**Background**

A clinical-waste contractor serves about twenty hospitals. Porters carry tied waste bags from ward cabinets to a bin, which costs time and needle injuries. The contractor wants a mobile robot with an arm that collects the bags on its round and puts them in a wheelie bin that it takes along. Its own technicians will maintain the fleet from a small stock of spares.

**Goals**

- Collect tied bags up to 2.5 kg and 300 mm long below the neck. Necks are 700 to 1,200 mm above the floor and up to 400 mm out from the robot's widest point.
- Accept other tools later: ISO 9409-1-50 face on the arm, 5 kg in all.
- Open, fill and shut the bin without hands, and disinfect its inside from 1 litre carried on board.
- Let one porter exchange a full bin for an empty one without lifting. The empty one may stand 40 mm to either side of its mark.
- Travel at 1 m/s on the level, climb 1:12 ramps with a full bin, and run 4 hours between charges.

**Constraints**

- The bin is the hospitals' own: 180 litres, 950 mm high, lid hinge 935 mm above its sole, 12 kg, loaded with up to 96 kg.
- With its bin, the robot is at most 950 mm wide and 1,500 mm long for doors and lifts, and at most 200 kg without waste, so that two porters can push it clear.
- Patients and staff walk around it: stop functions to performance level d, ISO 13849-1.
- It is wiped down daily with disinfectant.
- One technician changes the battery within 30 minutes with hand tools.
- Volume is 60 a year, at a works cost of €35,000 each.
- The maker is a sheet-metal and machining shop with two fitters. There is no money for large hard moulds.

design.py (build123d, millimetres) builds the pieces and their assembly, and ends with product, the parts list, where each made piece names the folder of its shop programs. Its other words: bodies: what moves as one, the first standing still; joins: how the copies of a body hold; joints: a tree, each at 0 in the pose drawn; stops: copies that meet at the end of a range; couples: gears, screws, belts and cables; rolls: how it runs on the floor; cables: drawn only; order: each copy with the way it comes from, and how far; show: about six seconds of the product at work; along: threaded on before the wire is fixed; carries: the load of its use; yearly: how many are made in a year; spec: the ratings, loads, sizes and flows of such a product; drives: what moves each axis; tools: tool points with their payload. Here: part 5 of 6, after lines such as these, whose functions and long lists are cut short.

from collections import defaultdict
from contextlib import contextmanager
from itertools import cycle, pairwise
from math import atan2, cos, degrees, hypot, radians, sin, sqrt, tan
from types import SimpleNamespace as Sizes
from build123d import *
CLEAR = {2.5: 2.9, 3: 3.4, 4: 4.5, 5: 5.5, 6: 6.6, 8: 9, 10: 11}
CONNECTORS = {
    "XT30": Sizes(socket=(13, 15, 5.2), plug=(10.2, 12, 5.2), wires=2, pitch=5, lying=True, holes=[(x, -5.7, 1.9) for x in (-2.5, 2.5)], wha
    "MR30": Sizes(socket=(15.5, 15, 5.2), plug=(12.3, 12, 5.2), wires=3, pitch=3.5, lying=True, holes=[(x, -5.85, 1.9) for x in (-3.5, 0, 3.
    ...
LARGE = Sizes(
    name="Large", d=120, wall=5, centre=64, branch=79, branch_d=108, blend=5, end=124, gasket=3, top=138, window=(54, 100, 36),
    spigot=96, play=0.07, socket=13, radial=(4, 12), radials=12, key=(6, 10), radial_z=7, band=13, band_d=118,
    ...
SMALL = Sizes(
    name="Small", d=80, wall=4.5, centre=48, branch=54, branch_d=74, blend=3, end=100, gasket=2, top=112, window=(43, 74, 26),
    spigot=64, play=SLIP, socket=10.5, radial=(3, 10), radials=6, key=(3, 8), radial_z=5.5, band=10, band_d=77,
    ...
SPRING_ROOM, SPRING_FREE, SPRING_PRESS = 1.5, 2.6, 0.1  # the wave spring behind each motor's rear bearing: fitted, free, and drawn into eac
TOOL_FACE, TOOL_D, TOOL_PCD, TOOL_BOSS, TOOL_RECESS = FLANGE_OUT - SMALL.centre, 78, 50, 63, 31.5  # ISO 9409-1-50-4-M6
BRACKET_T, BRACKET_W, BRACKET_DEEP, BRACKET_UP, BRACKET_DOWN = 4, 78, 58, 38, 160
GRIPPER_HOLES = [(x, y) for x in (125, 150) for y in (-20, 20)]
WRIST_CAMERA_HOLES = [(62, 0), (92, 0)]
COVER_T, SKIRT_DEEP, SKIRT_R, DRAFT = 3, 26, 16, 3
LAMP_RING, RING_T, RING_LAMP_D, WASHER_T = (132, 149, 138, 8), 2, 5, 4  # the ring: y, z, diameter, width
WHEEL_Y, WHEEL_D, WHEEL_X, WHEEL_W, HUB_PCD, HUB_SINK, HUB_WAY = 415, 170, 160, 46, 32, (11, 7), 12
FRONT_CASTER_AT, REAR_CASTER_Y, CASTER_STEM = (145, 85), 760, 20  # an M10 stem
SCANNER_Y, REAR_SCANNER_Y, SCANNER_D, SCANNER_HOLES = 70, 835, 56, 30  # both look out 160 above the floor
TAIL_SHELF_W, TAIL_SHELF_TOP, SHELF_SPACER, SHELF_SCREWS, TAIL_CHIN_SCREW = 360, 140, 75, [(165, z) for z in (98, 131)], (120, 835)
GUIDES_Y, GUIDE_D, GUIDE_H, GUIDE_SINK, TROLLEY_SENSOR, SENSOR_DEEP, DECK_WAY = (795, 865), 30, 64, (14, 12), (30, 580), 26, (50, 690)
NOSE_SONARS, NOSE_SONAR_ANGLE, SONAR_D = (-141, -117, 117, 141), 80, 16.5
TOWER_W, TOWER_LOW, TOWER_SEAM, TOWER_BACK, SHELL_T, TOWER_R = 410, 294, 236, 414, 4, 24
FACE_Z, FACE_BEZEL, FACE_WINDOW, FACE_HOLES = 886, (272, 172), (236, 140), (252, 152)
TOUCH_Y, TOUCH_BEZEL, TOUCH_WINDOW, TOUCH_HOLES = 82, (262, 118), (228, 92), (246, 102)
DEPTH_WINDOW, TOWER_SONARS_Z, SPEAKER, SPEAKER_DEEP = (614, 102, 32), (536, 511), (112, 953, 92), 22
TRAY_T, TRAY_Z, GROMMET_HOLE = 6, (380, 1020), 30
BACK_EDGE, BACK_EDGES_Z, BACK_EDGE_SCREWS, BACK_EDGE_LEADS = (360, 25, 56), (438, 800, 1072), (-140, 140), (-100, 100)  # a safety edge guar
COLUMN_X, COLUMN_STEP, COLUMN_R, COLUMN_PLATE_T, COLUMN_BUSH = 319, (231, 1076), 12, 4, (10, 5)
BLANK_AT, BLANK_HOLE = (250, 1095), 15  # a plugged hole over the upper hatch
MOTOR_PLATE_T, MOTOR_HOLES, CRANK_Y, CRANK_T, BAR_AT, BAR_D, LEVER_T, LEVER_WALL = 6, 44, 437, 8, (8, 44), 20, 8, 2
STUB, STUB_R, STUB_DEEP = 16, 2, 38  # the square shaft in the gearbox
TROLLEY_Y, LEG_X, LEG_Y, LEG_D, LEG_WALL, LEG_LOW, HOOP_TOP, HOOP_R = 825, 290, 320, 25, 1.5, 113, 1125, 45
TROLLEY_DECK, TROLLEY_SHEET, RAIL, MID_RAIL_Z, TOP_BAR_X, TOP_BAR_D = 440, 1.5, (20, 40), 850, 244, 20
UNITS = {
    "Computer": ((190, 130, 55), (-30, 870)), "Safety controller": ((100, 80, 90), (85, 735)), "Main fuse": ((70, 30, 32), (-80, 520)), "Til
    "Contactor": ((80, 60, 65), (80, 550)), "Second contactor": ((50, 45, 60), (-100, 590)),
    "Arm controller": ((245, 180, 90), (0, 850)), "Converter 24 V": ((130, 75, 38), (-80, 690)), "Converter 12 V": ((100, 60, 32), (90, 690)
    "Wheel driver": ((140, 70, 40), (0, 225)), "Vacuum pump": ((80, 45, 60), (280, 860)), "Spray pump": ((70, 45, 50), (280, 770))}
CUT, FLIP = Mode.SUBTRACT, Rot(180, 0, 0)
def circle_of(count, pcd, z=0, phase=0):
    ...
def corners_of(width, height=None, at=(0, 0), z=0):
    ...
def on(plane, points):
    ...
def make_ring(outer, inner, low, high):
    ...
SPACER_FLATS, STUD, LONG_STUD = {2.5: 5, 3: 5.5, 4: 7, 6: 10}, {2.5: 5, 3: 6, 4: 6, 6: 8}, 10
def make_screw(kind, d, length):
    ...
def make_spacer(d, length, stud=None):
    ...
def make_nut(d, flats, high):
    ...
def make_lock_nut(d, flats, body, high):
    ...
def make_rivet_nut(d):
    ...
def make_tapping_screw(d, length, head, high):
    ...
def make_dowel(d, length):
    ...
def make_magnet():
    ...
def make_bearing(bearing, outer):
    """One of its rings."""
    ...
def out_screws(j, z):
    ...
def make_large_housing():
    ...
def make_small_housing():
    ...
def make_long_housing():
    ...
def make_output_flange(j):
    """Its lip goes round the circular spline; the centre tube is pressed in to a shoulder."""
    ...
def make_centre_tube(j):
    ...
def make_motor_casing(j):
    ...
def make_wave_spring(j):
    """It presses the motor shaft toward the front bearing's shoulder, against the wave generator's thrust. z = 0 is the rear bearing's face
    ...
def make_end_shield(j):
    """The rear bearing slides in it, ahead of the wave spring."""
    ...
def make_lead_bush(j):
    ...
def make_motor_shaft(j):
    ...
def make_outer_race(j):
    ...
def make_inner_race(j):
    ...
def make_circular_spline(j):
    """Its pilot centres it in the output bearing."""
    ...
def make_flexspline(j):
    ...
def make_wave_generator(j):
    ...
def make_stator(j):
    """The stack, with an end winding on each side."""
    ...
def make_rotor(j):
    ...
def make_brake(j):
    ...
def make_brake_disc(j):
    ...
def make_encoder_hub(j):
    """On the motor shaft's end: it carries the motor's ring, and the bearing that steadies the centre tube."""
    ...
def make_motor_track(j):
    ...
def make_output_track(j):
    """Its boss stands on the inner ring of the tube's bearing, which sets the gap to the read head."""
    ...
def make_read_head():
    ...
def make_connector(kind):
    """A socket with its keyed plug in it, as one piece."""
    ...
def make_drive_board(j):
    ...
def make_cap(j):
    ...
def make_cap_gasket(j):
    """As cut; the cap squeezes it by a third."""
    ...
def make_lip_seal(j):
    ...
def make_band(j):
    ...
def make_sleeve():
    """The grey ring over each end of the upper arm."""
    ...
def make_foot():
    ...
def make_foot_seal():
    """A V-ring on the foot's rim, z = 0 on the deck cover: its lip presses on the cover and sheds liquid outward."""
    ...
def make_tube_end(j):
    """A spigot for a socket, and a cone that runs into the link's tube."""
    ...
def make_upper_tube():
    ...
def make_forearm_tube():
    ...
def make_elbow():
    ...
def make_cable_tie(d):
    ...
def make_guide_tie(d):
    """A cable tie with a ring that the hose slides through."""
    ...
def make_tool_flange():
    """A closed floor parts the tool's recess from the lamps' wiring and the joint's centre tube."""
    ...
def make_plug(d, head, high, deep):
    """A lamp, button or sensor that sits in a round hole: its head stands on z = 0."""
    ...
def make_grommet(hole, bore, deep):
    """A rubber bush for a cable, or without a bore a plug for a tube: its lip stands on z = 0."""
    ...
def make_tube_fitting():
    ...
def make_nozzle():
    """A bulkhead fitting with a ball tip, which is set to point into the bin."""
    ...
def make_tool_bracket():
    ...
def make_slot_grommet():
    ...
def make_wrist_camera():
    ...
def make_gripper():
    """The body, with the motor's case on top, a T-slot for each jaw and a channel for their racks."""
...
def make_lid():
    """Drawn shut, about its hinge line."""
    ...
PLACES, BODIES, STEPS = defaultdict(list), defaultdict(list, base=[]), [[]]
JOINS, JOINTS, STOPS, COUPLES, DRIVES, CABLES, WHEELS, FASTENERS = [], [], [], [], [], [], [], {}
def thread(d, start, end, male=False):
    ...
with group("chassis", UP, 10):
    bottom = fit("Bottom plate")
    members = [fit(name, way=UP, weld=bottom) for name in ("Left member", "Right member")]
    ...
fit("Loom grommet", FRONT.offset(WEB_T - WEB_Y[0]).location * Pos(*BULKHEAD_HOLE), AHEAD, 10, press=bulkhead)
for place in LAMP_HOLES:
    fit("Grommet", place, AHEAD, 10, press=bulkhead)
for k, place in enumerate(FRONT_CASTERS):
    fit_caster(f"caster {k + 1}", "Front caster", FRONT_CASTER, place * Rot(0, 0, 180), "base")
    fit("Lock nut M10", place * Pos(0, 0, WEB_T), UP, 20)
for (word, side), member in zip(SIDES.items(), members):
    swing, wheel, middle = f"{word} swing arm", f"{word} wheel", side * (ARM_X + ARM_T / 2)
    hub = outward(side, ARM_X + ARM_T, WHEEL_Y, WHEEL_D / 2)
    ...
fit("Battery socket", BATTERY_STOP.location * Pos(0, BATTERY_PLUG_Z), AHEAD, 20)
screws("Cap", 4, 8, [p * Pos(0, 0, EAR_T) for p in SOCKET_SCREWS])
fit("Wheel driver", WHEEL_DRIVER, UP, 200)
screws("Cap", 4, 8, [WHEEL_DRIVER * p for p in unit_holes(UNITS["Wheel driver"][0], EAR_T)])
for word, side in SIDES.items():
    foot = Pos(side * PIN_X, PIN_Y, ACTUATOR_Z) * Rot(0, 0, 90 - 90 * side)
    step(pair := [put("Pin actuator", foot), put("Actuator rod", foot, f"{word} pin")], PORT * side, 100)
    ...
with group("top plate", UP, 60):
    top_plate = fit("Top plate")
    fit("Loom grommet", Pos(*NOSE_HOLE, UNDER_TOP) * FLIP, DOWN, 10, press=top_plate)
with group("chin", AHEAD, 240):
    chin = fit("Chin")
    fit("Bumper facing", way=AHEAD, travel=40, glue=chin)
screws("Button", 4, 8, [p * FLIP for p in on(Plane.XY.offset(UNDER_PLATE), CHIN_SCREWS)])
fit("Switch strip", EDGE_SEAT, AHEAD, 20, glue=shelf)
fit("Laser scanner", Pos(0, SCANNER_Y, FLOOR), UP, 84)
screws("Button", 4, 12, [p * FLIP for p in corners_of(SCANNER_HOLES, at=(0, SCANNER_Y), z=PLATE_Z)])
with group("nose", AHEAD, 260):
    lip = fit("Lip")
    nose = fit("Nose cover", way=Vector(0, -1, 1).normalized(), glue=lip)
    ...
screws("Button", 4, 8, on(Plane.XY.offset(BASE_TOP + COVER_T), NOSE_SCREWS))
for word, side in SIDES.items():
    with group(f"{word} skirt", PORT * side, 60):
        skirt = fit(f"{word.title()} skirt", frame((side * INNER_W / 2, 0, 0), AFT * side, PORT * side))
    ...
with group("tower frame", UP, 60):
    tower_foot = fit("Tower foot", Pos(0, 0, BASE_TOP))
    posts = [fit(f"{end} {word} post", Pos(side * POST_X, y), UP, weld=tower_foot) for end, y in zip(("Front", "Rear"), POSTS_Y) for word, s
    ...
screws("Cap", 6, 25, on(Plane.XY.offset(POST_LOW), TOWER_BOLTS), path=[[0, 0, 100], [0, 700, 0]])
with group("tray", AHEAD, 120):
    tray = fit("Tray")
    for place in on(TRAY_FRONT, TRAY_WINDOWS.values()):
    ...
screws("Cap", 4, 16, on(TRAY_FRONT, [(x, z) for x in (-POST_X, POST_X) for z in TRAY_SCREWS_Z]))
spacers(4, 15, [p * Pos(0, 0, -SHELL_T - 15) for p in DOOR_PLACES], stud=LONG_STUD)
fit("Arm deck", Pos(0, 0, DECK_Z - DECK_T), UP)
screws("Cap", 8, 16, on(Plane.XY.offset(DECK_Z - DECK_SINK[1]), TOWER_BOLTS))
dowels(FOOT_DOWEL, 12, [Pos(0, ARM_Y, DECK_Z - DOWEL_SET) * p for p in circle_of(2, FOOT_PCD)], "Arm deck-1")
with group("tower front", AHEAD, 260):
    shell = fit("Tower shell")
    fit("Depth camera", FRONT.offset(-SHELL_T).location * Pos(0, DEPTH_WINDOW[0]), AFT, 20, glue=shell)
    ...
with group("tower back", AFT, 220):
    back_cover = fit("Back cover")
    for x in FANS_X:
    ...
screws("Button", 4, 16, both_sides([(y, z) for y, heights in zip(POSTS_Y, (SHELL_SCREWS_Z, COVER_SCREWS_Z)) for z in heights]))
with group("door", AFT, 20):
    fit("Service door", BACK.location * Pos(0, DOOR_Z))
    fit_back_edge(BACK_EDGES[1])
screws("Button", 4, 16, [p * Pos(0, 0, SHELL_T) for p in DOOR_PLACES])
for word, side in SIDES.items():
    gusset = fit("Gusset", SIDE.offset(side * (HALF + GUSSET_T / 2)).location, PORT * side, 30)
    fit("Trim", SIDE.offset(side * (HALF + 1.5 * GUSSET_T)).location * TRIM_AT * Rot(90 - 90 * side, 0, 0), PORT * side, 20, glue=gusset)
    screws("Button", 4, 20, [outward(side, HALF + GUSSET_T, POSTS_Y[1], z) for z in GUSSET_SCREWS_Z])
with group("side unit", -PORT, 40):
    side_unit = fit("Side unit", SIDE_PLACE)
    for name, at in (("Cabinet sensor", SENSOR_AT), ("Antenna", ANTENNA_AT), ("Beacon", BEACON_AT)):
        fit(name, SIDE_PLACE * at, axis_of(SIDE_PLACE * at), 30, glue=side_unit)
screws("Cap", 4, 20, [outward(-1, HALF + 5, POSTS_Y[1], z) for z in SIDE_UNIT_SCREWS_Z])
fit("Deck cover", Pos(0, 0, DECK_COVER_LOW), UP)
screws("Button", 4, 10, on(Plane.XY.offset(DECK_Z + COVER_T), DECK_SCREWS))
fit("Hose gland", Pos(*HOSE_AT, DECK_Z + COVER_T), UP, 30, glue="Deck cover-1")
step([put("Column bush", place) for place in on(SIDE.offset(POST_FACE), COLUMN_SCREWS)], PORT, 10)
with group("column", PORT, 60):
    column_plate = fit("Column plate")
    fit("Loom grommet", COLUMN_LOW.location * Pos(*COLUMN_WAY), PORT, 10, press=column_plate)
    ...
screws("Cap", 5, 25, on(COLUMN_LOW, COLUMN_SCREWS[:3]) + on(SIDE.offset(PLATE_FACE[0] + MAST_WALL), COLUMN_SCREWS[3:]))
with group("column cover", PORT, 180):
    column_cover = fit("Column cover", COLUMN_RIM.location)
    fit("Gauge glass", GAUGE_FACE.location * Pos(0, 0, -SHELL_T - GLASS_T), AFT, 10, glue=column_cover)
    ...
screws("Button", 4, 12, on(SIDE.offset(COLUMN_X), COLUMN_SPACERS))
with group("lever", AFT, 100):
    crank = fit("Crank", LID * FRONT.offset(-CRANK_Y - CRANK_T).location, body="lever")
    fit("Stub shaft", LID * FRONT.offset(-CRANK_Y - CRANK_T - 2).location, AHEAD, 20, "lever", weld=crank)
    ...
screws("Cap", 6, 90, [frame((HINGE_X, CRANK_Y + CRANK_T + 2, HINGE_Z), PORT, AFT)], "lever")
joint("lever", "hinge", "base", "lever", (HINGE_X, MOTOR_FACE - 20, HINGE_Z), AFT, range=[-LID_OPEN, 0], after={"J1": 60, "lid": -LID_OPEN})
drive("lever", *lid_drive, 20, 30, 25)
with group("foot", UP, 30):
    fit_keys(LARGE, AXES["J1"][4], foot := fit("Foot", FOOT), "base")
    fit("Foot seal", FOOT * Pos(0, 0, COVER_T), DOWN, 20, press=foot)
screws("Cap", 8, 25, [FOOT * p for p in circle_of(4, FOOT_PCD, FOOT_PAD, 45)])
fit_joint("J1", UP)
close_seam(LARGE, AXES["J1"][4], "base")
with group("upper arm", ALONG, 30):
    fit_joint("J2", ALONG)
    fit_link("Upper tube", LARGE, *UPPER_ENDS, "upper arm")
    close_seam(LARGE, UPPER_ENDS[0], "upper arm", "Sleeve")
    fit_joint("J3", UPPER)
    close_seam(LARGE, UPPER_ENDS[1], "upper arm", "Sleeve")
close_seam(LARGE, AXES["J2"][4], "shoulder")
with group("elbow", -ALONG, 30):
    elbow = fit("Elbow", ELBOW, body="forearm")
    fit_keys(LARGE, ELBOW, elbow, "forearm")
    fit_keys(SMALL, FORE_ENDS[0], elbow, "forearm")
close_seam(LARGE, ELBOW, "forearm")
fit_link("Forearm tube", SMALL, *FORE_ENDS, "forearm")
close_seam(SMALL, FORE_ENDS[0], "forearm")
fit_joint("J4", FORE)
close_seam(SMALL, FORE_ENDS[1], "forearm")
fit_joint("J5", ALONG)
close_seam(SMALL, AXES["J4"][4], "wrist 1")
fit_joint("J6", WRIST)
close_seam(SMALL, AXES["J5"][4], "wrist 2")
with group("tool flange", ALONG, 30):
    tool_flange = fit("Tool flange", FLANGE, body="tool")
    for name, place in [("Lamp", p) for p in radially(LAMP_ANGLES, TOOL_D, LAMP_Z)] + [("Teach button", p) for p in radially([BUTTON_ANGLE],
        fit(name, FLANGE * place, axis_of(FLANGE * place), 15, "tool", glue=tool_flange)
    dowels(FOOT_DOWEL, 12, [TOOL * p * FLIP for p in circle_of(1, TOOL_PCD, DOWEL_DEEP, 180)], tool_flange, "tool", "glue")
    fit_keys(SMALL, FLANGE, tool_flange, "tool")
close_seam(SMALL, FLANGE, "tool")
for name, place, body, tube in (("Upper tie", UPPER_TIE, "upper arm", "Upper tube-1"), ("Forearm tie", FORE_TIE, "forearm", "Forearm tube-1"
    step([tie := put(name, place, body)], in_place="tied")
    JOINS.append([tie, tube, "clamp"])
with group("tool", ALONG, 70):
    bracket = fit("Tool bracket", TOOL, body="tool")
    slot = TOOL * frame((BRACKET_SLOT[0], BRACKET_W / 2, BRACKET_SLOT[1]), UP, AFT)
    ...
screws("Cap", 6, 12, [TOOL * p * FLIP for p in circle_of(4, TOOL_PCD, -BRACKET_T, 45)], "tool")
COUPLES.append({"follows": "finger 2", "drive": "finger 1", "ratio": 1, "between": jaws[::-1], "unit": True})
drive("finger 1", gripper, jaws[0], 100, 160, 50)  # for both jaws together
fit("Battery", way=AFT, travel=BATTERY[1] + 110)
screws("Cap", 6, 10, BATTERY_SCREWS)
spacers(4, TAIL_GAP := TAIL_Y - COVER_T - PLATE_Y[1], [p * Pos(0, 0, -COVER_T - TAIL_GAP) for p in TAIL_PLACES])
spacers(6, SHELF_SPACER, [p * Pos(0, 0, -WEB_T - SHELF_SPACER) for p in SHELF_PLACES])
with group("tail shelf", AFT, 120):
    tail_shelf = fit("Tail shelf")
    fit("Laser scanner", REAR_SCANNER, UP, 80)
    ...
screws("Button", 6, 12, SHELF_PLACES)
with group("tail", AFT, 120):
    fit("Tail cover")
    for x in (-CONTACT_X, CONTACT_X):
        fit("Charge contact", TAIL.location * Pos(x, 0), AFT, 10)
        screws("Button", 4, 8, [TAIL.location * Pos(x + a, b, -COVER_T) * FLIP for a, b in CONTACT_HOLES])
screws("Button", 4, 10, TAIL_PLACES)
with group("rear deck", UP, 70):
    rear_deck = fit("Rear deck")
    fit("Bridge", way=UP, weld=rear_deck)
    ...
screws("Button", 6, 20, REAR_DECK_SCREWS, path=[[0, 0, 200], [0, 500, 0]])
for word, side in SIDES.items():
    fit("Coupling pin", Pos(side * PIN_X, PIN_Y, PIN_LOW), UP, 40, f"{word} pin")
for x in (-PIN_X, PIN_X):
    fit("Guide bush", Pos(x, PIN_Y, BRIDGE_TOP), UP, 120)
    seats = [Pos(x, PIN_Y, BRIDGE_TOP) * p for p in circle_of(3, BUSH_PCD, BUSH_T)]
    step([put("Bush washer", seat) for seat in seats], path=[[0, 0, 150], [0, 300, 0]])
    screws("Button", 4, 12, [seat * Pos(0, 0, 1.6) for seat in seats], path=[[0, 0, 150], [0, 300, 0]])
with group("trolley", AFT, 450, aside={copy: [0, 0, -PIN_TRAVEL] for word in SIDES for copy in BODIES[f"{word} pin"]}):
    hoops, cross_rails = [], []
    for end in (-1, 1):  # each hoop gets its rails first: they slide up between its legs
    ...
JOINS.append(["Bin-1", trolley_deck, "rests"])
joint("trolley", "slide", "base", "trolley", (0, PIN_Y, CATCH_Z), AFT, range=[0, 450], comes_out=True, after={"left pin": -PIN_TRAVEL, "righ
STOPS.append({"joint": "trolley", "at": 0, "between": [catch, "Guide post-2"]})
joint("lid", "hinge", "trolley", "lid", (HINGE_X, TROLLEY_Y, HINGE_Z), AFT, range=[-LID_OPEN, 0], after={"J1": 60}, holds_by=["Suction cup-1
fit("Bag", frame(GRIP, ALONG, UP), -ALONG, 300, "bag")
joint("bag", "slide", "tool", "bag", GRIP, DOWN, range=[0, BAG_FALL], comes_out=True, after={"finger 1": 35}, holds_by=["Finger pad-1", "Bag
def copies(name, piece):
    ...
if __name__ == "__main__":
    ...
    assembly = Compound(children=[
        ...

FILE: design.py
        *copies("Battery socket", make_battery_socket()),  # Battery socket
        *copies("Cap screw M4x8", make_screw("Cap", 4, 8)),  # Cap screw M4x8
        *copies("Wheel driver", make_unit(UNITS["Wheel driver"][0])),  # Wheel driver
        *copies("Pin actuator", make_actuator()),  # Pin actuator
        *copies("Actuator rod", make_actuator_rod()),  # Actuator rod
        *copies("Top plate", make_top_plate()),  # Top plate
        *copies("Chin", make_chin()),  # Chin
        *copies("Bumper facing", make_bumper_facing()),  # Bumper facing
        *copies("Button screw M4x8", make_screw("Button", 4, 8)),  # Button screw M4x8
        *copies("Switch strip", make_switch_strip()),  # Switch strip
        *copies("Laser scanner", make_scanner()),  # Laser scanner
        *copies("Button screw M4x12", make_screw("Button", 4, 12)),  # Button screw M4x12
        *copies("Lip", make_lip()),  # Lip
        *copies("Nose cover", make_nose_cover()),  # Nose cover
        *copies("Sonar", make_plug(SONAR_D - 0.1, 19, 1.5, 14)),  # Sonar
        *copies("Light band", make_light_band()),  # Light band
        *copies("Light strip", make_light_strip()),  # Light strip
        *copies("Left skirt", make_left_skirt()),  # Left skirt
        *copies("Light ring", make_light_ring()),  # Light ring
        *copies("Ring lamp", make_plug(RING_LAMP_D - 0.1, 9, 6, COVER_T)),  # Ring lamp
        *copies("Cover washer", make_cover_washer()),  # Cover washer
        *copies("Button screw M6x12", make_screw("Button", 6, 12)),  # Button screw M6x12
        *copies("Right skirt", make_right_skirt()),  # Right skirt
        *copies("Tower foot", make_tower_foot()),  # Tower foot
        *copies("Front left post", make_post(True, 1)),  # Front left post
        *copies("Front right post", make_post(True, -1)),  # Front right post
        *copies("Rear left post", make_post(False, 1)),  # Rear left post
        *copies("Rear right post", make_post(False, -1)),  # Rear right post
        *copies("Tower top", make_tower_top()),  # Tower top
        *copies("Rivet nut M4", make_rivet_nut(4)),  # Rivet nut M4
        *copies("Rivet nut M5", make_rivet_nut(5)),  # Rivet nut M5
        *copies("Cap screw M6x25", make_screw("Cap", 6, 25)),  # Cap screw M6x25
        *copies("Tray", make_tray()),  # Tray
        *copies("Tray grommet", make_grommet(GROMMET_HOLE + 10, GROMMET_HOLE + 5, TRAY_T)),  # Tray grommet
        *copies("Spacer M3x10", make_spacer(3, 10)),  # Spacer M3x10
        *copies("Computer", make_unit(UNITS["Computer"][0])),  # Computer
        *copies("Cap screw M4x10", make_screw("Cap", 4, 10)),  # Cap screw M4x10
        *copies("Safety controller", make_unit(UNITS["Safety controller"][0])),  # Safety controller
        *copies("Contactor", make_unit(UNITS["Contactor"][0])),  # Contactor
        *copies("Second contactor", make_unit(UNITS["Second contactor"][0])),  # Second contactor
        *copies("Main fuse", make_unit(UNITS["Main fuse"][0])),  # Main fuse
        *copies("Tilt sensor", make_unit(UNITS["Tilt sensor"][0])),  # Tilt sensor
        *copies("Arm controller", make_unit(UNITS["Arm controller"][0])),  # Arm controller
        *copies("Converter 24 V", make_unit(UNITS["Converter 24 V"][0])),  # Converter 24 V
        *copies("Converter 12 V", make_unit(UNITS["Converter 12 V"][0])),  # Converter 12 V
        *copies("Power board", make_power_board()),  # Power board
        *copies("Cap screw M3x6", make_screw("Cap", 3, 6)),  # Cap screw M3x6
        *copies("Cap screw M4x16", make_screw("Cap", 4, 16)),  # Cap screw M4x16
        *copies("Spacer M4x15", make_spacer(4, 15, LONG_STUD)),  # Spacer M4x15
        *copies("Arm deck", make_arm_deck()),  # Arm deck
        *copies("Dowel 6x12", make_dowel(6, 12)),  # Dowel 6x12
        *copies("Tower shell", make_tower_shell()),  # Tower shell
        *copies("Depth camera", make_camera((DEPTH_WINDOW[1] - 0.6, DEPTH_WINDOW[2] - 0.6), (124, 44), SHELL_T + 1, 30)),  # Depth camera
        *copies("Head", make_head()),  # Head
        *copies("Face display", make_display(FACE_BEZEL, FACE_WINDOW, FACE_HOLES)),  # Face display
        *copies("Face glass", make_glass(FACE_WINDOW)),  # Face glass
        *copies("Button screw M3x8", make_screw("Button", 3, 8)),  # Button screw M3x8
        *copies("Touch display", make_display(TOUCH_BEZEL, TOUCH_WINDOW, TOUCH_HOLES)),  # Touch display
        *copies("Touch glass", make_glass(TOUCH_WINDOW)),  # Touch glass
        *copies("Head apron", make_head_apron()),  # Head apron
        *copies("Brow camera", make_camera((88, 20), (69, 11), 2, 16)),  # Brow camera
        *copies("Stop plate", make_stop_plate()),  # Stop plate
        *copies("Stop button", make_stop_button()),  # Stop button
        *copies("Panel nut M22", make_nut(22, 27, 5)),  # Panel nut M22
        *copies("Card reader", make_card_reader()),  # Card reader
        *copies("Panel nut M12", make_nut(12, 15, 4)),  # Panel nut M12
        *copies("Speaker", make_speaker()),  # Speaker
        *copies("Back cover", make_back_cover()),  # Back cover
        *copies("Fan", make_fan()),  # Fan
        *copies("Vent hood", make_vent_hood()),  # Vent hood
        *copies("Isolator", make_isolator()),  # Isolator
        *copies("Reset button", make_plug(22, 29, 6, 45)),  # Reset button
        *copies("Release switch", make_key_switch()),  # Release switch
        *copies("Uncouple switch", make_key_switch()),  # Uncouple switch
        *copies("Back edge", make_back_edge()),  # Back edge
        *copies("Button screw M4x16", make_screw("Button", 4, 16)),  # Button screw M4x16
        *copies("Service door", make_service_door()),  # Service door
        *copies("Gusset", make_gusset()),  # Gusset
        *copies("Trim", make_trim()),  # Trim
        *copies("Button screw M4x20", make_screw("Button", 4, 20)),  # Button screw M4x20
        *copies("Side unit", make_side_unit()),  # Side unit
        *copies("Cabinet sensor", make_plug(18.2, 22, 18, 25)),  # Cabinet sensor
        *copies("Antenna", make_antenna()),  # Antenna
        *copies("Beacon", make_plug(12.2, 26, 16, 10)),  # Beacon
        *copies("Cap screw M4x20", make_screw("Cap", 4, 20)),  # Cap screw M4x20
        *copies("Deck cover", make_deck_cover()),  # Deck cover
        *copies("Button screw M4x10", make_screw("Button", 4, 10)),  # Button screw M4x10
        *copies("Hose gland", make_hose_gland()),  # Hose gland
        *copies("Column bush", make_ring(COLUMN_BUSH[0], CLEAR[5], 0, COLUMN_BUSH[1])),  # Column bush
        *copies("Column plate", make_column_plate()),  # Column plate
        *copies("Mast foot", make_mast_foot()),  # Mast foot
        *copies("Mast", make_mast()),  # Mast
        *copies("Motor plate", make_motor_plate()),  # Motor plate
        *copies("Lid motor", make_lid_motor()),  # Lid motor
        *copies("Lid sleeve", make_lid_sleeve()),  # Lid sleeve
        *copies("Cap screw M5x12", make_screw("Cap", 5, 12)),  # Cap screw M5x12
        *copies("Vacuum pump", make_unit(UNITS["Vacuum pump"][0])),  # Vacuum pump
        *copies("Spray pump", make_unit(UNITS["Spray pump"][0])),  # Spray pump
        *copies("Tank", make_tank()),  # Tank
        *copies("Spacer M4x105", make_spacer(4, 105)),  # Spacer M4x105
        *copies("Spacer M4x80", make_spacer(4, 80)),  # Spacer M4x80
        *copies("Cap screw M5x25", make_screw("Cap", 5, 25)),  # Cap screw M5x25
        *copies("Column cover", make_column_cover()),  # Column cover
        *copies("Gauge glass", make_gauge_glass()),  # Gauge glass
        *copies("Blanking plug", make_grommet(BLANK_HOLE, 0, SHELL_T)),  # Blanking plug
        *copies("Tube fitting", make_tube_fitting()),  # Tube fitting
        *copies("Nozzle", make_nozzle()),  # Nozzle
        *copies("Column head", make_column_head()),  # Column head
        *copies("Filler", make_tube_fitting()),  # Filler
        *copies("Tapping screw", make_tapping_screw(4.2, 16, 8, 3.2)),  # Tapping screw
        *copies("Rivet nut M3", make_rivet_nut(3)),  # Rivet nut M3
        *copies("Lower hatch", make_lower_hatch()),  # Lower hatch
        *copies("Button screw M3x10", make_screw("Button", 3, 10)),  # Button screw M3x10
        *copies("Hatch magnet", make_magnet()),  # Hatch magnet
        *copies("Upper hatch", make_upper_hatch()),  # Upper hatch
        *copies("Crank", make_crank()),  # Crank
        *copies("Stub shaft", make_stub_shaft()),  # Stub shaft
        *copies("Bar flange", make_bar_flange()),  # Bar flange
        *copies("Button screw M6x16", make_screw("Button", 6, 16)),  # Button screw M6x16
        *copies("Lever bar", make_lever_bar()),  # Lever bar
        *copies("Lever", make_lever()),  # Lever
        *copies("Bar plug", make_grommet(BAR_D - 2 * LEVER_WALL, 0, 10)),  # Bar plug
        *copies("Cup tab", make_cup_tab()),  # Cup tab
        *copies("Cup stem", make_cup_stem()),  # Cup stem
        *copies("Suction cup", make_suction_cup()),  # Suction cup
        *copies("Thin nut M10", make_nut(10, 16, 5)),  # Thin nut M10
        *copies("Cap screw M6x90", make_screw("Cap", 6, 90)),  # Cap screw M6x90
        *copies("Foot", make_foot()),  # Foot
        *copies("Foot seal", make_foot_seal()),  # Foot seal
        *copies("Dowel 6x10", make_dowel(6, 10)),  # Dowel 6x10
        *copies("Cap screw M8x25", make_screw("Cap", 8, 25)),  # Cap screw M8x25
        *copies("Large housing", make_large_housing()),  # Large housing
        *copies("Large motor casing", make_motor_casing(LARGE)),  # Large motor casing
        *copies("Bearing 6805 inner", make_bearing(LARGE.bearing, False)),  # Bearing 6805 inner
        *copies("Bearing 6805 outer", make_bearing(LARGE.bearing, True)),  # Bearing 6805 outer
        *copies("Large stator", make_stator(LARGE)),  # Large stator
        *copies("Large motor shaft", make_motor_shaft(LARGE)),  # Large motor shaft
        *copies("Large rotor", make_rotor(LARGE)),  # Large rotor
        *copies("Large wave spring", make_wave_spring(LARGE)),  # Large wave spring
        *copies("Large end shield", make_end_shield(LARGE)),  # Large end shield
        *copies("Large lead bush", make_lead_bush(LARGE)),  # Large lead bush
        *copies("Cap screw M3x16", make_screw("Cap", 3, 16)),  # Cap screw M3x16
        *copies("Large brake", make_brake(LARGE)),  # Large brake
        *copies("Large brake disc", make_brake_disc(LARGE)),  # Large brake disc
        *copies("Cap screw M3x20", make_screw("Cap", 3, 20)),  # Cap screw M3x20
        *copies("Large encoder hub", make_encoder_hub(LARGE)),  # Large encoder hub
        *copies("Large motor track", make_motor_track(LARGE)),  # Large motor track
        *copies("Large flexspline", make_flexspline(LARGE)),  # Large flexspline
        *copies("Large outer race", make_outer_race(LARGE)),  # Large outer race
        *copies("Large inner race", make_inner_race(LARGE)),  # Large inner race
        *copies("Large circular spline", make_circular_spline(LARGE)),  # Large circular spline
        *copies("Large wave generator", make_wave_generator(LARGE)),  # Large wave generator
        *copies("Cap screw M4x30", make_screw("Cap", 4, 30)),  # Cap screw M4x30
        *copies("Large output flange", make_output_flange(LARGE)),  # Large output flange
        *copies("Large centre tube", make_centre_tube(LARGE)),  # Large centre tube
        *copies("Cap screw M4x25", make_screw("Cap", 4, 25)),  # Cap screw M4x25
        *copies("Large lip seal", make_lip_seal(LARGE)),  # Large lip seal
        *copies("Bearing 6703 inner", make_bearing(LARGE.steady, False)),  # Bearing 6703 inner
        *copies("Bearing 6703 outer", make_bearing(LARGE.steady, True)),  # Bearing 6703 outer
        *copies("Large output track", make_output_track(LARGE)),  # Large output track
        *copies("Spacer M3x25", make_spacer(3, 25)),  # Spacer M3x25
        *copies("Large drive board", make_drive_board(LARGE)),  # Large drive board
        *copies("Read head", make_read_head()),  # Read head
        *copies("Connector XT30", make_connector("XT30")),  # Connector XT30
        *copies("Connector MR30", make_connector("MR30")),  # Connector MR30
        *copies("Connector PH 2", make_connector("PH 2")),  # Connector PH 2
        *copies("Connector GH 2", make_connector("GH 2")),  # Connector GH 2
        *copies("Spacer M3x20", make_spacer(3, 20)),  # Spacer M3x20
        *copies("Large cap gasket", make_cap_gasket(LARGE)),  # Large cap gasket
        *copies("Large cap", make_cap(LARGE)),  # Large cap
        *copies("Cap screw M3x8", make_screw("Cap", 3, 8)),  # Cap screw M3x8
        *copies("Flat screw M4x12", make_screw("Flat", 4, 12)),  # Flat screw M4x12
        *copies("Large band", make_band(LARGE)),  # Large band
        *copies("Upper tube", make_upper_tube()),  # Upper tube
        *copies("Large tube end", make_tube_end(LARGE)),  # Large tube end
        *copies("Dowel 4x8", make_dowel(4, 8)),  # Dowel 4x8
        *copies("Sleeve", make_sleeve()),  # Sleeve
        *copies("Elbow", make_elbow()),  # Elbow
        *copies("Dowel 3x8", make_dowel(3, 8)),  # Dowel 3x8
        *copies("Forearm tube", make_forearm_tube()),  # Forearm tube
        *copies("Small tube end", make_tube_end(SMALL)),  # Small tube end
        *copies("Flat screw M3x10", make_screw("Flat", 3, 10)),  # Flat screw M3x10
        *copies("Small band", make_band(SMALL)),  # Small band
        *copies("Small housing", make_small_housing()),  # Small housing
        *copies("Small motor casing", make_motor_casing(SMALL)),  # Small motor casing
        *copies("Bearing 6803 inner", make_bearing(SMALL.bearing, False)),  # Bearing 6803 inner
        *copies("Bearing 6803 outer", make_bearing(SMALL.bearing, True)),  # Bearing 6803 outer
        *copies("Small stator", make_stator(SMALL)),  # Small stator
        *copies("Small motor shaft", make_motor_shaft(SMALL)),  # Small motor shaft
        *copies("Small rotor", make_rotor(SMALL)),  # Small rotor
        *copies("Small wave spring", make_wave_spring(SMALL)),  # Small wave spring
        *copies("Small end shield", make_end_shield(SMALL)),  # Small end shield
        *copies("Small lead bush", make_lead_bush(SMALL)),  # Small lead bush
        *copies("Cap screw M2.5x12", make_screw("Cap", 2.5, 12)),  # Cap screw M2.5x12
        *copies("Small brake", make_brake(SMALL)),  # Small brake
        *copies("Small brake disc", make_brake_disc(SMALL)),  # Small brake disc
        *copies("Cap screw M2.5x16", make_screw("Cap", 2.5, 16)),  # Cap screw M2.5x16
        *copies("Small encoder hub", make_encoder_hub(SMALL)),  # Small encoder hub
        *copies("Small motor track", make_motor_track(SMALL)),  # Small motor track
        *copies("Small flexspline", make_flexspline(SMALL)),  # Small flexspline
        *copies("Small outer race", make_outer_race(SMALL)),  # Small outer race
        *copies("Small inner race", make_inner_race(SMALL)),  # Small inner race
        *copies("Small circular spline", make_circular_spline(SMALL)),  # Small circular spline
        *copies("Small wave generator", make_wave_generator(SMALL)),  # Small wave generator
        *copies("Cap screw M3x25", make_screw("Cap", 3, 25)),  # Cap screw M3x25
        *copies("Small output flange", make_output_flange(SMALL)),  # Small output flange
        *copies("Small centre tube", make_centre_tube(SMALL)),  # Small centre tube
        *copies("Small lip seal", make_lip_seal(SMALL)),  # Small lip seal
        *copies("Bearing 6701 inner", make_bearing(SMALL.steady, False)),  # Bearing 6701 inner
        *copies("Bearing 6701 outer", make_bearing(SMALL.steady, True)),  # Bearing 6701 outer
        *copies("Small output track", make_output_track(SMALL)),  # Small output track
        *copies("Spacer M2.5x25", make_spacer(2.5, 25)),  # Spacer M2.5x25
        *copies("Small drive board", make_drive_board(SMALL)),  # Small drive board
        *copies("Connector Micro-Fit 2", make_connector("Micro-Fit 2")),  # Connector Micro-Fit 2
        *copies("Connector Micro-Fit 3", make_connector("Micro-Fit 3")),  # Connector Micro-Fit 3
        *copies("Connector GH 4", make_connector("GH 4")),  # Connector GH 4
        *copies("Spacer M2.5x15", make_spacer(2.5, 15)),  # Spacer M2.5x15
        *copies("Small cap gasket", make_cap_gasket(SMALL)),  # Small cap gasket
        *copies("Small cap", make_cap(SMALL)),  # Small cap
        *copies("Cap screw M2.5x8", make_screw("Cap", 2.5, 8)),  # Cap screw M2.5x8
        *copies("Long housing", make_long_housing()),  # Long housing
        *copies("Tool flange", make_tool_flange()),  # Tool flange
        *copies("Lamp", make_plug(5, 6.5, 1.5, 8)),  # Lamp
        *copies("Teach button", make_plug(7, 10, 3, 8)),  # Teach button
        *copies("Upper tie", make_guide_tie(LARGE.link[0])),  # Upper tie
        *copies("Forearm tie", make_guide_tie(SMALL.link[0])),  # Forearm tie
        *copies("Flange tie", make_cable_tie(TOOL_D)),  # Flange tie
        *copies("Tool bracket", make_tool_bracket()),  # Tool bracket
        *copies("Slot grommet", make_slot_grommet()),  # Slot grommet
        *copies("Wrist camera", make_wrist_camera()),  # Wrist camera
        *copies("Cap screw M3x10", make_screw("Cap", 3, 10)),  # Cap screw M3x10
        *copies("Jaw", make_jaw()),  # Jaw
        *copies("Gripper", make_gripper()),  # Gripper
        *copies("Finger", make_finger()),  # Finger
        *copies("Finger pad", make_finger_pad()),  # Finger pad
        *copies("Cap screw M6x12", make_screw("Cap", 6, 12)),  # Cap screw M6x12
        *copies("Battery", make_battery()),  # Battery
        *copies("Cap screw M6x10", make_screw("Cap", 6, 10)),  # Cap screw M6x10
        *copies("Spacer M6x75", make_spacer(6, SHELF_SPACER)),  # Spacer M6x75
        *copies("Tail shelf", make_tail_shelf()),  # Tail shelf
        *copies("Tail chin", make_tail_chin()),  # Tail chin
        *copies("Tail cover", make_tail_cover()),  # Tail cover
        *copies("Charge contact", make_charge_contact()),  # Charge contact
        *copies("Rear deck", make_rear_deck()),  # Rear deck
        *copies("Bridge", make_bridge()),  # Bridge
        *copies("Guide post", make_guide_post()),  # Guide post
        *copies("Cap screw M8x70", make_screw("Cap", 8, 70)),  # Cap screw M8x70
        *copies("Lock nut M8", make_lock_nut(8, 13, 6.8, 9.2)),  # Lock nut M8
        *copies("Trolley sensor", make_plug(12, 15, 6, SENSOR_DEEP)),  # Trolley sensor
        *copies("Button screw M6x20", make_screw("Button", 6, 20)),  # Button screw M6x20
        *copies("Coupling pin", make_coupling_pin()),  # Coupling pin
        *copies("Guide bush", make_guide_bush()),  # Guide bush
        *copies("Bush washer", make_ring(12, 4.3, 0, 1.6)),  # Bush washer
        *copies("Hoop", make_hoop()),  # Hoop
        *copies("Mid rail", make_mid_rail()),  # Mid rail
        *copies("Cross rail", make_cross_rail()),  # Cross rail
        *copies("Side rail", make_side_rail()),  # Side rail
        *copies("Trolley deck", make_trolley_deck()),  # Trolley deck
        *copies("Brace", make_brace()),  # Brace
        *copies("Catch", make_catch()),  # Catch
        *copies("Top bar", make_top_bar()),  # Top bar
        *copies("Rail plug", make_grommet(TOP_BAR_D - 2 * LEG_WALL, 0, 10)),  # Rail plug
        *copies("Trolley caster top", make_caster_top(TROLLEY_CASTER)),  # Trolley caster top
        *copies("Trolley caster fork", make_caster_fork(TROLLEY_CASTER)),  # Trolley caster fork
        *copies("Trolley caster wheel", make_caster_wheel(TROLLEY_CASTER)),  # Trolley caster wheel
        *copies("Trolley caster sleeve", make_caster_sleeve()),  # Trolley caster sleeve
        *copies("Cleat", make_cleat()),  # Cleat
        *copies("Bin", make_bin()),  # Bin
        *copies("Bin wheels", make_bin_wheels()),  # Bin wheels
        *copies("Bin lid", make_lid()),  # Bin lid
        *copies("Bag", make_bag()),  # Bag
    ])

STEEL, INOX, ALU, ACETAL = "mild steel S235", "stainless steel 304", "aluminium 6061-T6", "acetal (POM)"
WHITE, GREY, DARK, BLACK, YELLOW = "#f1f1ef plastic", "#94969a plastic", "#383b40 plastic", "#24262a plastic", "#f2ab27 plastic"
WHITE_PAINT, DARK_PAINT, BRONZE = "#f1f1ef paint", "#383b40 paint", "#b07f45 paint"
UNIT_NAMES = {"motor": "frameless torque motor {motor}", "brake": "spring-applied brake {brake_nm} N m, 48 V",
              "reducer": "strain wave reducer set, hat type, size {size}, {ratio}:1", "race": "sealed crossed-roller bearing {bore}, with mounting holes",
              "spring": "wave washer for bearing preload {} x {} x {}, {} waves, {} high when free, 17-7 PH"}


def made(name, material, finish):
    return {"folder": name.lower().replace(" ", "_"), "material": material, "finish": finish}


def bought(what, finish, grams, material="steel", **words):
    return {"bought": what, "finish": finish, "material": material, "grams": grams, **words}


def tapped(places, d, depth):
    return [thread(d, p.position, (p * Pos(0, 0, -depth)).position) for p in places]


def panel_thread(d, start, end, male=False):
    return {"male": male, "d": d, "pitch": 1.5, "from": [0, 0, start], "to": [0, 0, end]}


product = {
    "name": "Hospital waste-collection robot",
    "yearly": 60,
    "pieces": {
        "Bottom plate": made("Bottom plate", STEEL, DARK_PAINT),
        "Left member": made("Left member", STEEL, DARK_PAINT),
        "Right member": made("Right member", STEEL, DARK_PAINT),
        "Bulkhead": made("Bulkhead", STEEL, DARK_PAINT),
        "Battery wall": made("Battery wall", STEEL, DARK_PAINT),
        "Front shelf": made("Front shelf", STEEL, DARK_PAINT),
        "Shelf rib": made("Shelf rib", STEEL, DARK_PAINT),
        "Tail plate": made("Tail plate", STEEL, DARK_PAINT),
        "Arm pin": made("Arm pin", "structural steel S355", DARK_PAINT),
        "Loom grommet": bought("open grommet for a 30 hole", "black rubber", 2, "rubber EPDM"),
        "Grommet": bought("cable bush for a 10 hole", "black rubber", 1, "rubber EPDM"),
        "Front caster top": bought("twin-wheel caster 75, stem M10, 80 kg", "zinc steel", 80, threads=[thread(10, (0, 0, 0), (0, 0, CASTER_STEM), True)]),
        "Front caster fork": bought("twin-wheel caster 75, stem M10, 80 kg", "black paint", 110),
        "Front caster wheel": bought("twin-wheel caster 75, stem M10, 80 kg", "#44464a plastic", 170, "PA6"),
        "Base caster top": bought("twin-wheel caster 50, stem M10, 60 kg", "zinc steel", 70, threads=[thread(10, (0, 0, 0), (0, 0, CASTER_STEM), True)]),
        "Base caster fork": bought("twin-wheel caster 50, stem M10, 60 kg", "black paint", 70),
        "Base caster wheel": bought("twin-wheel caster 50, stem M10, 60 kg", "#44464a plastic", 90, "PA6"),
        "Lock nut M10": {"bought": "ISO7040 M10"},
        "Swing arm": made("Swing arm", ALU, "aluminium"),
        "Pivot bush": bought("flanged plain bush 16 x 18 x 12, bronze with PTFE lining", "bronze", 7, "phosphor bronze"),
        "Hub stator": bought("hub servo motor 170, 48 V 250 W, 12 N m, with encoder and brake", "aluminium", 2100, threads=tapped([p * FLIP for p in circle_of(4, HUB_PCD, 0, 45)], 6, 14)),
        "Hub wheel": bought("hub servo motor 170, 48 V 250 W, 12 N m, with encoder and brake", "#2c2d30 plastic", 1700),
        "Pin washer": bought("large washer ISO 7093, M8", "stainless steel", 6),
        "Skirt hanger": made("Skirt hanger", "aluminium 5052-H32", "aluminium"),
        "Battery socket": bought("drawer socket, two poles, floats 3 each way, 58 V 75 A", "black plastic", 110, "PBT-GF30"),
        "Wheel driver": bought("two-axis servo driver, 48 V 2 x 15 A, CAN, with safe torque off, stop input, encoder outputs, brake outputs and a release input", "black paint", 450),
        "Pin actuator": bought("lead screw actuator, self-locking, 50 stroke, 300 N, 24 V 20 W, with two end switches", "aluminium", 620),
        "Actuator rod": bought("lead screw actuator, self-locking, 50 stroke, 300 N, 24 V 20 W, with two end switches", "steel", 110, threads=[thread(8, (0, 0, ROD_TOP), (0, 0, ROD_TOP + 12), True)]),
        "Top plate": made("Top plate", STEEL, DARK_PAINT),
        "Chin": made("Chin", "ABS", DARK),
        "Bumper facing": made("Bumper facing", "ABS", WHITE),
        "Switch strip": bought("safety edge 12 x 28, two-channel, 24 V", "black rubber", 80, "rubber EPDM"),
        "Laser scanner": bought("safety laser scanner 270 degrees, with switched field sets, 24 V 4 W", BLACK, 220, threads=tapped([p * FLIP for p in corners_of(SCANNER_HOLES)], 4, 10)),
        "Lip": made("Lip", "ABS", DARK),
        "Nose cover": made("Nose cover", "ABS", WHITE),
        "Sonar": bought("ultrasonic sensor 40 kHz, 24 V, on a bus", "#dcdcda plastic", 8, "ABS"),
        "Light band": made("Light band", "acrylic", "#7d96ee plastic"),
        "Light strip": bought("LED strip, blue, 24 V 3 W", WHITE, 15, "PC"),
        "Tail shelf": made("Tail shelf", STEEL, DARK_PAINT),
        "Tail chin": made("Tail chin", "ABS", DARK),
        "Tail cover": made("Tail cover", "ABS", DARK),
        "Charge contact": made("Charge contact", "copper", "nickel"),
        "Left skirt": made("Left skirt", "ABS", DARK),
        "Light ring": made("Light ring", "acrylic", WHITE),
        "Ring lamp": bought("LED module, white, 24 V 0.5 W", WHITE, 2, "PC"),
        "Cover washer": made("Cover washer", ACETAL, "#55585e plastic"),
        "Right skirt": made("Right skirt", "ABS", DARK),
        "Tower foot": made("Tower foot", STEEL, DARK_PAINT),
        "Front left post": made("Front left post", STEEL, DARK_PAINT),
        "Front right post": made("Front right post", STEEL, DARK_PAINT),
        "Rear left post": made("Rear left post", STEEL, DARK_PAINT),
        "Rear right post": made("Rear right post", STEEL, DARK_PAINT),
        "Tower top": made("Tower top", STEEL, DARK_PAINT),
        "Tray": made("Tray", "aluminium 5052-H32", "aluminium"),
        "Tray grommet": bought("open grommet for a 40 hole", "black rubber", 4, "rubber EPDM"),
        "Computer": bought("fanless computer with inertial unit and radio, 12 V 35 W", "black paint", 1500),
        "Converter 24 V": bought("DC converter 48 V to 24 V, 200 W", "aluminium", 550),
        "Converter 12 V": bought("DC converter 48 V to 12 V, 100 W", "aluminium", 300),
        "Safety controller": bought("configurable safety controller, PL d, with speed monitor for two encoders, 20 safe inputs and 8 safe outputs, 24 V 8 W", "#e6c21e plastic", 600),
        "Contactor": bought("DC contactor 100 A with mirror contact, in a distribution box with precharge, minus bar and fused outlets, coil 24 V 4 W", "black plastic", 620),
        "Second contactor": bought("DC contactor 100 A with mirror contact, coil 24 V 4 W", "black plastic", 250),
        "Main fuse": bought("fuse holder with 60 A fuse, 58 V", "black plastic", 90),
        "Tilt sensor": bought("two-axis tilt sensor, PL d, with gyro compensation and two safe switching outputs, 24 V 1 W", "black plastic", 120),
        "Arm controller": bought("arm controller with brake resistor, 48 V 40 W, CAN and Ethernet, with two-channel inputs for protective and emergency stop", "aluminium", 2100),
        "Power board": made("Power board", "FR4", "green plastic"),
        "Arm deck": made("Arm deck", ALU, "aluminium"),
        "Tower shell": made("Tower shell", "ABS", WHITE),
        "Depth camera": bought("depth camera, USB 5 V 3 W", "#1f2c33 plastic", 120, "ABS"),
        "Head": made("Head", "ABS", BLACK),
        "Face display": bought("panel display 10.1 inch, 12 V 6 W", "#3a3d42 plastic", 620, "ABS", threads=tapped([p * FLIP for p in corners_of(*FACE_HOLES)], 3, 5.5)),
        "Face glass": bought("panel display 10.1 inch, 12 V 6 W", "#2e3442 plastic", 130, "glass"),
        "Touch display": bought("touch display 9 inch, 12 V 5 W", "#3a3d42 plastic", 450, "ABS", threads=tapped([p * FLIP for p in corners_of(*TOUCH_HOLES)], 3, 5.5)),
        "Touch glass": bought("touch display 9 inch, 12 V 5 W", "#8d8b92 plastic", 90, "glass"),
        "Head apron": made("Head apron", "ABS", BLACK),
        "Brow camera": bought("camera and microphone bar, USB 5 V 1 W", "#3c3f44 plastic", 25, "ABS"),
        "Stop plate": bought("legend plate for a stop button, 22", "#d9c53a plastic", 2, "ABS"),
        "Stop button": bought("emergency stop button 22, two break contacts, 24 V", "#b3282d plastic", 45, "PA6", threads=[panel_thread(22, 0, -20, True)]),
        "Panel nut M22": bought("panel nut M22 x 1.5", "black plastic", 3, "PA6", threads=[panel_thread(22, 5, 0)]),
        "Card reader": bought("card reader, 12 V 1 W", "#c9cacc plastic", 20, "ABS", threads=[panel_thread(12, 0, -12, True)]),
        "Panel nut M12": bought("panel nut M12 x 1.5", "black plastic", 1, "PA6", threads=[panel_thread(12, 4, 0)]),
        "Speaker": bought("flush loudspeaker with grille, 8 ohm 5 W", WHITE, 70, "ABS"),
        "Back cover": made("Back cover", "ABS", WHITE),
        "Fan": bought("fan 80 x 25, 24 V 2 W", "black plastic", 80, "PBT-GF30", threads=tapped(corners_of(FAN_HOLES), 4, 25)),
        "Isolator": bought("battery isolator switch, 58 V 100 A", "#b3282d plastic", 120, "PA6", threads=[panel_thread(22, 0, -20, True)]),
        "Reset button": bought("lit push button 22, 24 V", "#2f5fb5 plastic", 30, "PA6", threads=[panel_thread(22, 0, -20, True)]),
        "Release switch": bought("key switch 22, two contacts, 58 V 5 A", "chrome", 60, "PA6", threads=[panel_thread(22, 0, -20, True)]),
        "Uncouple switch": bought("key switch 22, spring return, keyed differently, 24 V 5 A", "chrome", 60, "PA6", threads=[panel_thread(22, 0, -20, True)]),
        "Back edge": bought("safety edge 25 x 56 in an aluminium rail, 360 long, two-channel, 24 V", "black rubber", 300, "rubber EPDM", threads=tapped([Pos(x, 0) * FLIP for x in BACK_EDGE_SCREWS], 4, 8)),
        "Service door": made("Service door", "ABS", WHITE),
        "Vent hood": made("Vent hood", "PA12", WHITE_PAINT),
        "Gusset": made("Gusset", "ABS", DARK),
        "Trim": made("Trim", "ABS", "#b4b8be plastic"),
        "Side unit": made("Side unit", "PA12", WHITE_PAINT),
        "Cabinet sensor": bought("laser distance sensor M18, 24 V 1 W", "#8a8782 plastic", 45, "ABS"),
        "Antenna": bought("tag reader with rod antenna, 24 V 1 W", "#8f8d80 plastic", 50, "ABS"),
        "Beacon": bought("signal lamp, 24 V 1 W", "#5a4636 plastic", 12, "PC"),
        "Deck cover": made("Deck cover", "ABS", GREY),
        "Hose gland": bought("conduit fitting 23", "black plastic", 20, "PA6"),
        "Column bush": bought("steel spacer 10 x 5, for M5", "zinc steel", 2),
        "Column plate": made("Column plate", STEEL, WHITE_PAINT),
        "Mast foot": made("Mast foot", STEEL, DARK_PAINT),
        "Mast": made("Mast", STEEL, DARK_PAINT),
        "Motor plate": made("Motor plate", STEEL, DARK_PAINT),
        "Lid motor": bought("worm gearbox motor, self-locking, 24 V 30 W, 20 N m, with encoder and two end switches", "aluminium", 1400, threads=tapped([p * FLIP for p in corners_of(MOTOR_HOLES)], 5, 10)),
        "Lid sleeve": bought("worm gearbox motor, self-locking, 24 V 30 W, 20 N m, with encoder and two end switches", "steel", 180, threads=tapped([Pos(0, 0, 52)], 6, 52 - STUB_DEEP)),
        "Vacuum pump": bought("diaphragm vacuum pump with inlet filter and release valve, 24 V 10 W", "black plastic", 330),
        "Spray pump": bought("diaphragm dosing pump, 24 V 6 W", "black plastic", 220),
        "Tank": bought("tank 1.4 litres, with level switch and vented cap", "#cfd6bd plastic", 220, "HDPE"),
        "Column cover": made("Column cover", "ABS", WHITE),
        "Gauge glass": made("Gauge glass", "acrylic", "#8b957a plastic"),
        "Blanking plug": bought("blanking plug for a 15 hole", "white rubber", 1, "TPE"),
        "Tube fitting": bought("bulkhead push-in fitting 6", "#4a4a4c plastic", 8, "PBT-GF30", threads=[panel_thread(12, 0, -12, True)]),
        "Nozzle": bought("bulkhead spray nozzle with ball tip and drip stop", "#4a4a4c plastic", 8, "PBT-GF30", threads=[panel_thread(12, 0, -12, True)]),
        "Column head": made("Column head", "PA12", WHITE_PAINT),
        "Filler": bought("bulkhead quick coupling 6, self-sealing", "#4a4a4c plastic", 8, "PBT-GF30", threads=[panel_thread(12, 0, -12, True)]),
        "Tapping screw": {"bought": "TAPPING 4.2x16", "finish": "stainless steel"},
        "Lower hatch": made("Lower hatch", "steel DC01", WHITE_PAINT),
        "Hatch magnet": {"bought": "MAGNET 6x3"},
        "Upper hatch": made("Upper hatch", "steel DC01", WHITE_PAINT),
        "Crank": made("Crank", INOX, "stainless steel"),
        "Stub shaft": made("Stub shaft", INOX, "stainless steel"),
        "Bar flange": made("Bar flange", INOX, "stainless steel"),
        "Lever bar": made("Lever bar", INOX, "stainless steel"),
        "Lever": made("Lever", INOX, "stainless steel"),
        "Bar plug": bought("end plug for tube 20 x 2", "black rubber", 3, "TPE"),
        "Cup tab": made("Cup tab", INOX, "stainless steel"),
        "Cup stem": bought("suction cup 60 on a sprung stem M10", "brass", 45, "brass", threads=[thread(10, (0, 0, 0), (0, 0, 30), True)]),
        "Suction cup": bought("suction cup 60 on a sprung stem M10", "black rubber", 18, "rubber NBR"),
        "Thin nut M10": {"bought": "ISO4035 M10"},
        "Foot": made("Foot", ALU, WHITE_PAINT),
        "Foot seal": bought("V-ring 150 A, for a shaft of 145 to 155", "white rubber", 24, "silicone"),
        "Large housing": made("Large housing", "aluminium A356", WHITE_PAINT),
        "Large motor casing": made("Large motor casing", ALU, "aluminium"),
        "Bearing 6805 inner": bought("sealed ball bearing 6805, 25 x 37 x 7, clearance C3", "steel", 9),
        "Bearing 6805 outer": bought("sealed ball bearing 6805, 25 x 37 x 7, clearance C3", "steel", 13),
        "Large stator": bought(UNIT_NAMES["motor"].format(**vars(LARGE)), "copper", LARGE.grams["stator"]),
        "Large motor shaft": made("Large motor shaft", "alloy steel 42CrMo4", "steel"),
        "Large rotor": bought(UNIT_NAMES["motor"].format(**vars(LARGE)), "blackened steel", LARGE.grams["rotor"]),
        "Large wave spring": bought(UNIT_NAMES["spring"].format(*LARGE.spring, SPRING_FREE), "stainless steel", 1.3, "spring steel", flexible=True),
        "Large end shield": made("Large end shield", ALU, "aluminium"),
        "Large lead bush": bought(f"silicone cable bush, bore {LARGE.cable}", "black rubber", 0.2, "silicone"),
        "Large brake": bought(UNIT_NAMES["brake"].format(**vars(LARGE)), "blackened steel", LARGE.grams["brake"]),
        "Large brake disc": bought(UNIT_NAMES["brake"].format(**vars(LARGE)), "steel", LARGE.grams["disc"]),
        "Large encoder hub": made("Large encoder hub", ALU, "aluminium"),
        "Large motor track": bought("multipole nonius encoder ring 46 x 32", "black plastic", 16),
        "Large flexspline": bought(UNIT_NAMES["reducer"].format(**vars(LARGE)), "steel", LARGE.grams["flex"]),
        "Large outer race": bought(UNIT_NAMES["race"].format(**vars(LARGE)), "steel", LARGE.grams["outer"]),

        "Large inner race": bought(UNIT_NAMES["race"].format(**vars(LARGE)), "steel", LARGE.grams["inner"], threads=tapped(out_screws(LARGE, LARGE.race_z - 1), LARGE.out_screw[0], LARGE.race_z - 1 - LARGE.spline_z)),
        "Large circular spline": bought(UNIT_NAMES["reducer"].format(**vars(LARGE)), "steel", LARGE.grams["circular"]),
        "Large wave generator": bought(UNIT_NAMES["reducer"].format(**vars(LARGE)), "steel", LARGE.grams["wave"]),
        "Large output flange": made("Large output flange", ALU, "aluminium"),
        "Large centre tube": made("Large centre tube", INOX, "stainless steel"),
        "Large lip seal": bought(f"shaft lip seal {LARGE.spigot} x {LARGE.bore}", "black rubber", 6, "rubber NBR"),
        "Bearing 6703 inner": bought("sealed ball bearing 6703, 17 x 23 x 4", "steel", 1.5),
        "Bearing 6703 outer": bought("sealed ball bearing 6703, 17 x 23 x 4", "steel", 2.5),
        "Large output track": bought("multipole nonius encoder ring 30 x 17", "black plastic", 7),
        "Large drive board": made("Large drive board", "FR4", "green plastic"),
        "Read head": bought("nonius read head with differential Hall sensors, absolute, 3.3 V", "black plastic", 0.2, "copper"),
        **{f"Connector {kind}": bought(f"board socket and keyed plug, {c.what}", "#e0b920 plastic" if "30" in kind else "black plastic", 3 if c.lying else 0.4, "PA6") for kind, c in CONNECTORS.items()},
        "Large cap gasket": made("Large cap gasket", "foam", "#dc5a44 rubber"),
        "Large cap": made("Large cap", "PA12", WHITE_PAINT),
        "Large band": bought(f"silicone sealing band {LARGE.branch_d} x {LARGE.band}", "white rubber", 25, "silicone"),
        "Upper tube": made("Upper tube", ALU, WHITE_PAINT),
        "Large tube end": made("Large tube end", ALU, WHITE_PAINT),
        "Sleeve": bought("silicone joint sleeve 108 x 24", "#77797c rubber", 36, "silicone"),
        "Elbow": made("Elbow", "aluminium A356", WHITE_PAINT),
        "Forearm tube": made("Forearm tube", ALU, WHITE_PAINT),
        "Small tube end": made("Small tube end", ALU, WHITE_PAINT),
        "Small band": bought(f"silicone sealing band {SMALL.branch_d} x {SMALL.band}", "white rubber", 4, "silicone"),
        "Small housing": made("Small housing", "aluminium A356", WHITE_PAINT),
        "Small motor casing": made("Small motor casing", ALU, "aluminium"),
        "Bearing 6803 inner": bought("sealed ball bearing 6803, 17 x 26 x 5, clearance C3", "steel", 3),
        "Bearing 6803 outer": bought("sealed ball bearing 6803, 17 x 26 x 5, clearance C3", "steel", 5),
        "Small stator": bought(UNIT_NAMES["motor"].format(**vars(SMALL)), "copper", SMALL.grams["stator"]),
        "Small motor shaft": made("Small motor shaft", "alloy steel 42CrMo4", "steel"),
        "Small rotor": bought(UNIT_NAMES["motor"].format(**vars(SMALL)), "blackened steel", SMALL.grams["rotor"]),
        "Small wave spring": bought(UNIT_NAMES["spring"].format(*SMALL.spring, SPRING_FREE), "stainless steel", 0.5, "spring steel", flexible=True),
        "Small end shield": made("Small end shield", ALU, "aluminium"),
        "Small lead bush": bought(f"silicone cable bush, bore {SMALL.cable}", "black rubber", 0.2, "silicone"),
        "Small brake": bought(UNIT_NAMES["brake"].format(**vars(SMALL)), "blackened steel", SMALL.grams["brake"]),
        "Small brake disc": bought(UNIT_NAMES["brake"].format(**vars(SMALL)), "steel", SMALL.grams["disc"]),
        "Small encoder hub": made("Small encoder hub", ALU, "aluminium"),
        "Small motor track": bought("multipole nonius encoder ring 33 x 23", "black plastic", 8),
        "Small flexspline": bought(UNIT_NAMES["reducer"].format(**vars(SMALL)), "steel", SMALL.grams["flex"]),
        "Small outer race": bought(UNIT_NAMES["race"].format(**vars(SMALL)), "steel", SMALL.grams["outer"]),
        "Small inner race": bought(UNIT_NAMES["race"].format(**vars(SMALL)), "steel", SMALL.grams["inner"], threads=tapped(out_screws(SMALL, SMALL.race_z - 1), SMALL.out_screw[0], SMALL.race_z - 1 - SMALL.spline_z)),
        "Small circular spline": bought(UNIT_NAMES["reducer"].format(**vars(SMALL)), "steel", SMALL.grams["circular"]),
        "Small wave generator": bought(UNIT_NAMES["reducer"].format(**vars(SMALL)), "steel", SMALL.grams["wave"]),
        "Small output flange": made("Small output flange", ALU, "aluminium"),
        "Small centre tube": made("Small centre tube", INOX, "stainless steel"),
        "Small lip seal": bought(f"shaft lip seal {SMALL.spigot} x {SMALL.bore}", "black rubber", 2, "rubber NBR"),
        "Bearing 6701 inner": bought("sealed ball bearing 6701, 12 x 18 x 4", "steel", 1.5),
        "Bearing 6701 outer": bought("sealed ball bearing 6701, 12 x 18 x 4", "steel", 1.5),
        "Small output track": bought("multipole nonius encoder ring 22 x 12", "black plastic", 3),
        "Small drive board": made("Small drive board", "FR4", "green plastic"),
        "Small cap gasket": made("Small cap gasket", "foam", "#dc5a44 rubber"),
        "Small cap": made("Small cap", "PA12", WHITE_PAINT),
        "Long housing": made("Long housing", "aluminium A356", WHITE_PAINT),
        "Tool flange": made("Tool flange", ALU, "aluminium"),
        "Lamp": bought("panel LED 5 mm, blue, with resistor, 12 V", "#8fb0ff plastic", 0.5, "PC"),
        "Teach button": bought("push button 7 mm, 12 V", "black plastic", 3, "PC"),
        "Upper tie": bought("cable tie 370 x 4.8, with a closed hose clip of 27 bore, as a sliding guide", "black plastic", 5, "PA6", flexible=True),
        "Forearm tie": bought("cable tie 300 x 4.8, with a closed hose clip of 27 bore, as a sliding guide", "black plastic", 4, "PA6", flexible=True),
        "Flange tie": bought("cable tie 300 x 4.8, black, with conduit clip", "black plastic", 2, "PA6", flexible=True),
        "Tool bracket": made("Tool bracket", "aluminium 5052-H32", BRONZE),
        "Slot grommet": bought("oval grommet 24 x 18", "black rubber", 1, "rubber EPDM"),
        "Wrist camera": bought("depth camera, short range, USB 5 V 2 W", BLACK, 70, threads=tapped(on(Plane.XY.offset(-BRACKET_T), WRIST_CAMERA_HOLES), 3, 8)),
        "Jaw": bought("parallel servo gripper with rack drive and brake, 120 stroke, 50 N a jaw, 24 V 20 W", "steel", 45),
        "Gripper": bought("parallel servo gripper with rack drive and brake, 120 stroke, 50 N a jaw, 24 V 20 W", "black paint", 850, threads=tapped([p * FLIP for p in on(Plane.XY, GRIPPER_HOLES)], 5, 10)),
        "Finger": made("Finger", "aluminium 5052-H32", BRONZE),
        "Finger pad": made("Finger pad", "silicone", "black rubber"),
        "Battery": bought("LiFePO4 drawer battery 48 V 40 Ah, with protection board, thermistor and switched charge port", "#2b4f8c paint", 19000),
        "Rear deck": made("Rear deck", STEEL, DARK_PAINT),
        "Coupling pin": made("Coupling pin", INOX, "stainless steel"),
        "Bridge": made("Bridge", STEEL, DARK_PAINT),
        "Guide post": made("Guide post", ACETAL, "black plastic"),
        "Lock nut M8": {"bought": "ISO7040 M8"},
        "Trolley sensor": bought("optical sensor M12 with background suppression, set to 55, 24 V 0.5 W", "black plastic", 20, "ABS", threads=[panel_thread(12, 0, -20, True)]),
        "Guide bush": made("Guide bush", ACETAL, "black plastic"),
        "Bush washer": bought("thick washer DIN 7349, M4", "stainless steel", 1.2),
        "Hoop": made("Hoop", INOX, "stainless steel"),
        "Side rail": made("Side rail", INOX, "stainless steel"),
        "Trolley deck": made("Trolley deck", INOX, "stainless steel"),
        "Cross rail": made("Cross rail", INOX, "stainless steel"),
        "Mid rail": made("Mid rail", INOX, "stainless steel"),
        "Brace": made("Brace", INOX, "stainless steel"),
        "Catch": made("Catch", INOX, "stainless steel"),
        "Top bar": made("Top bar", INOX, "stainless steel"),
        "Rail plug": bought("end plug for tube 20 x 1.5", "black rubber", 3, "TPE"),
        "Trolley caster top": bought("stem caster 75, expanding stem 22, 60 kg", "zinc steel", 150),
        "Trolley caster fork": bought("stem caster 75, expanding stem 22, 60 kg", "black paint", 170),
        "Trolley caster wheel": bought("stem caster 75, expanding stem 22, 60 kg", "#44464a plastic", 110, "PA6"),
        "Trolley caster sleeve": bought("stem caster 75, expanding stem 22, 60 kg", "black rubber", 14, "rubber NBR"),
        "Cleat": made("Cleat", INOX, "stainless steel"),
        "Bin": bought("wheelie bin 180 litres, 950 high, hinge 935 above its sole", YELLOW, 8500, "HDPE"),
        "Bin wheels": bought("wheelie bin 180 litres, 950 high, hinge 935 above its sole", "#33363b plastic", 2400, "HDPE"),
        "Bin lid": bought("wheelie bin 180 litres, 950 high, hinge 935 above its sole", YELLOW, 1400, "HDPE"),
        "Bag": bought("medical waste bag, tied", "#e8c02a plastic", 600, "HDPE", prop=True),
        **FASTENERS},
    "bodies": BODIES, "joins": JOINS, "joints": JOINTS, "stops": STOPS, "couples": COUPLES, "drives": DRIVES,
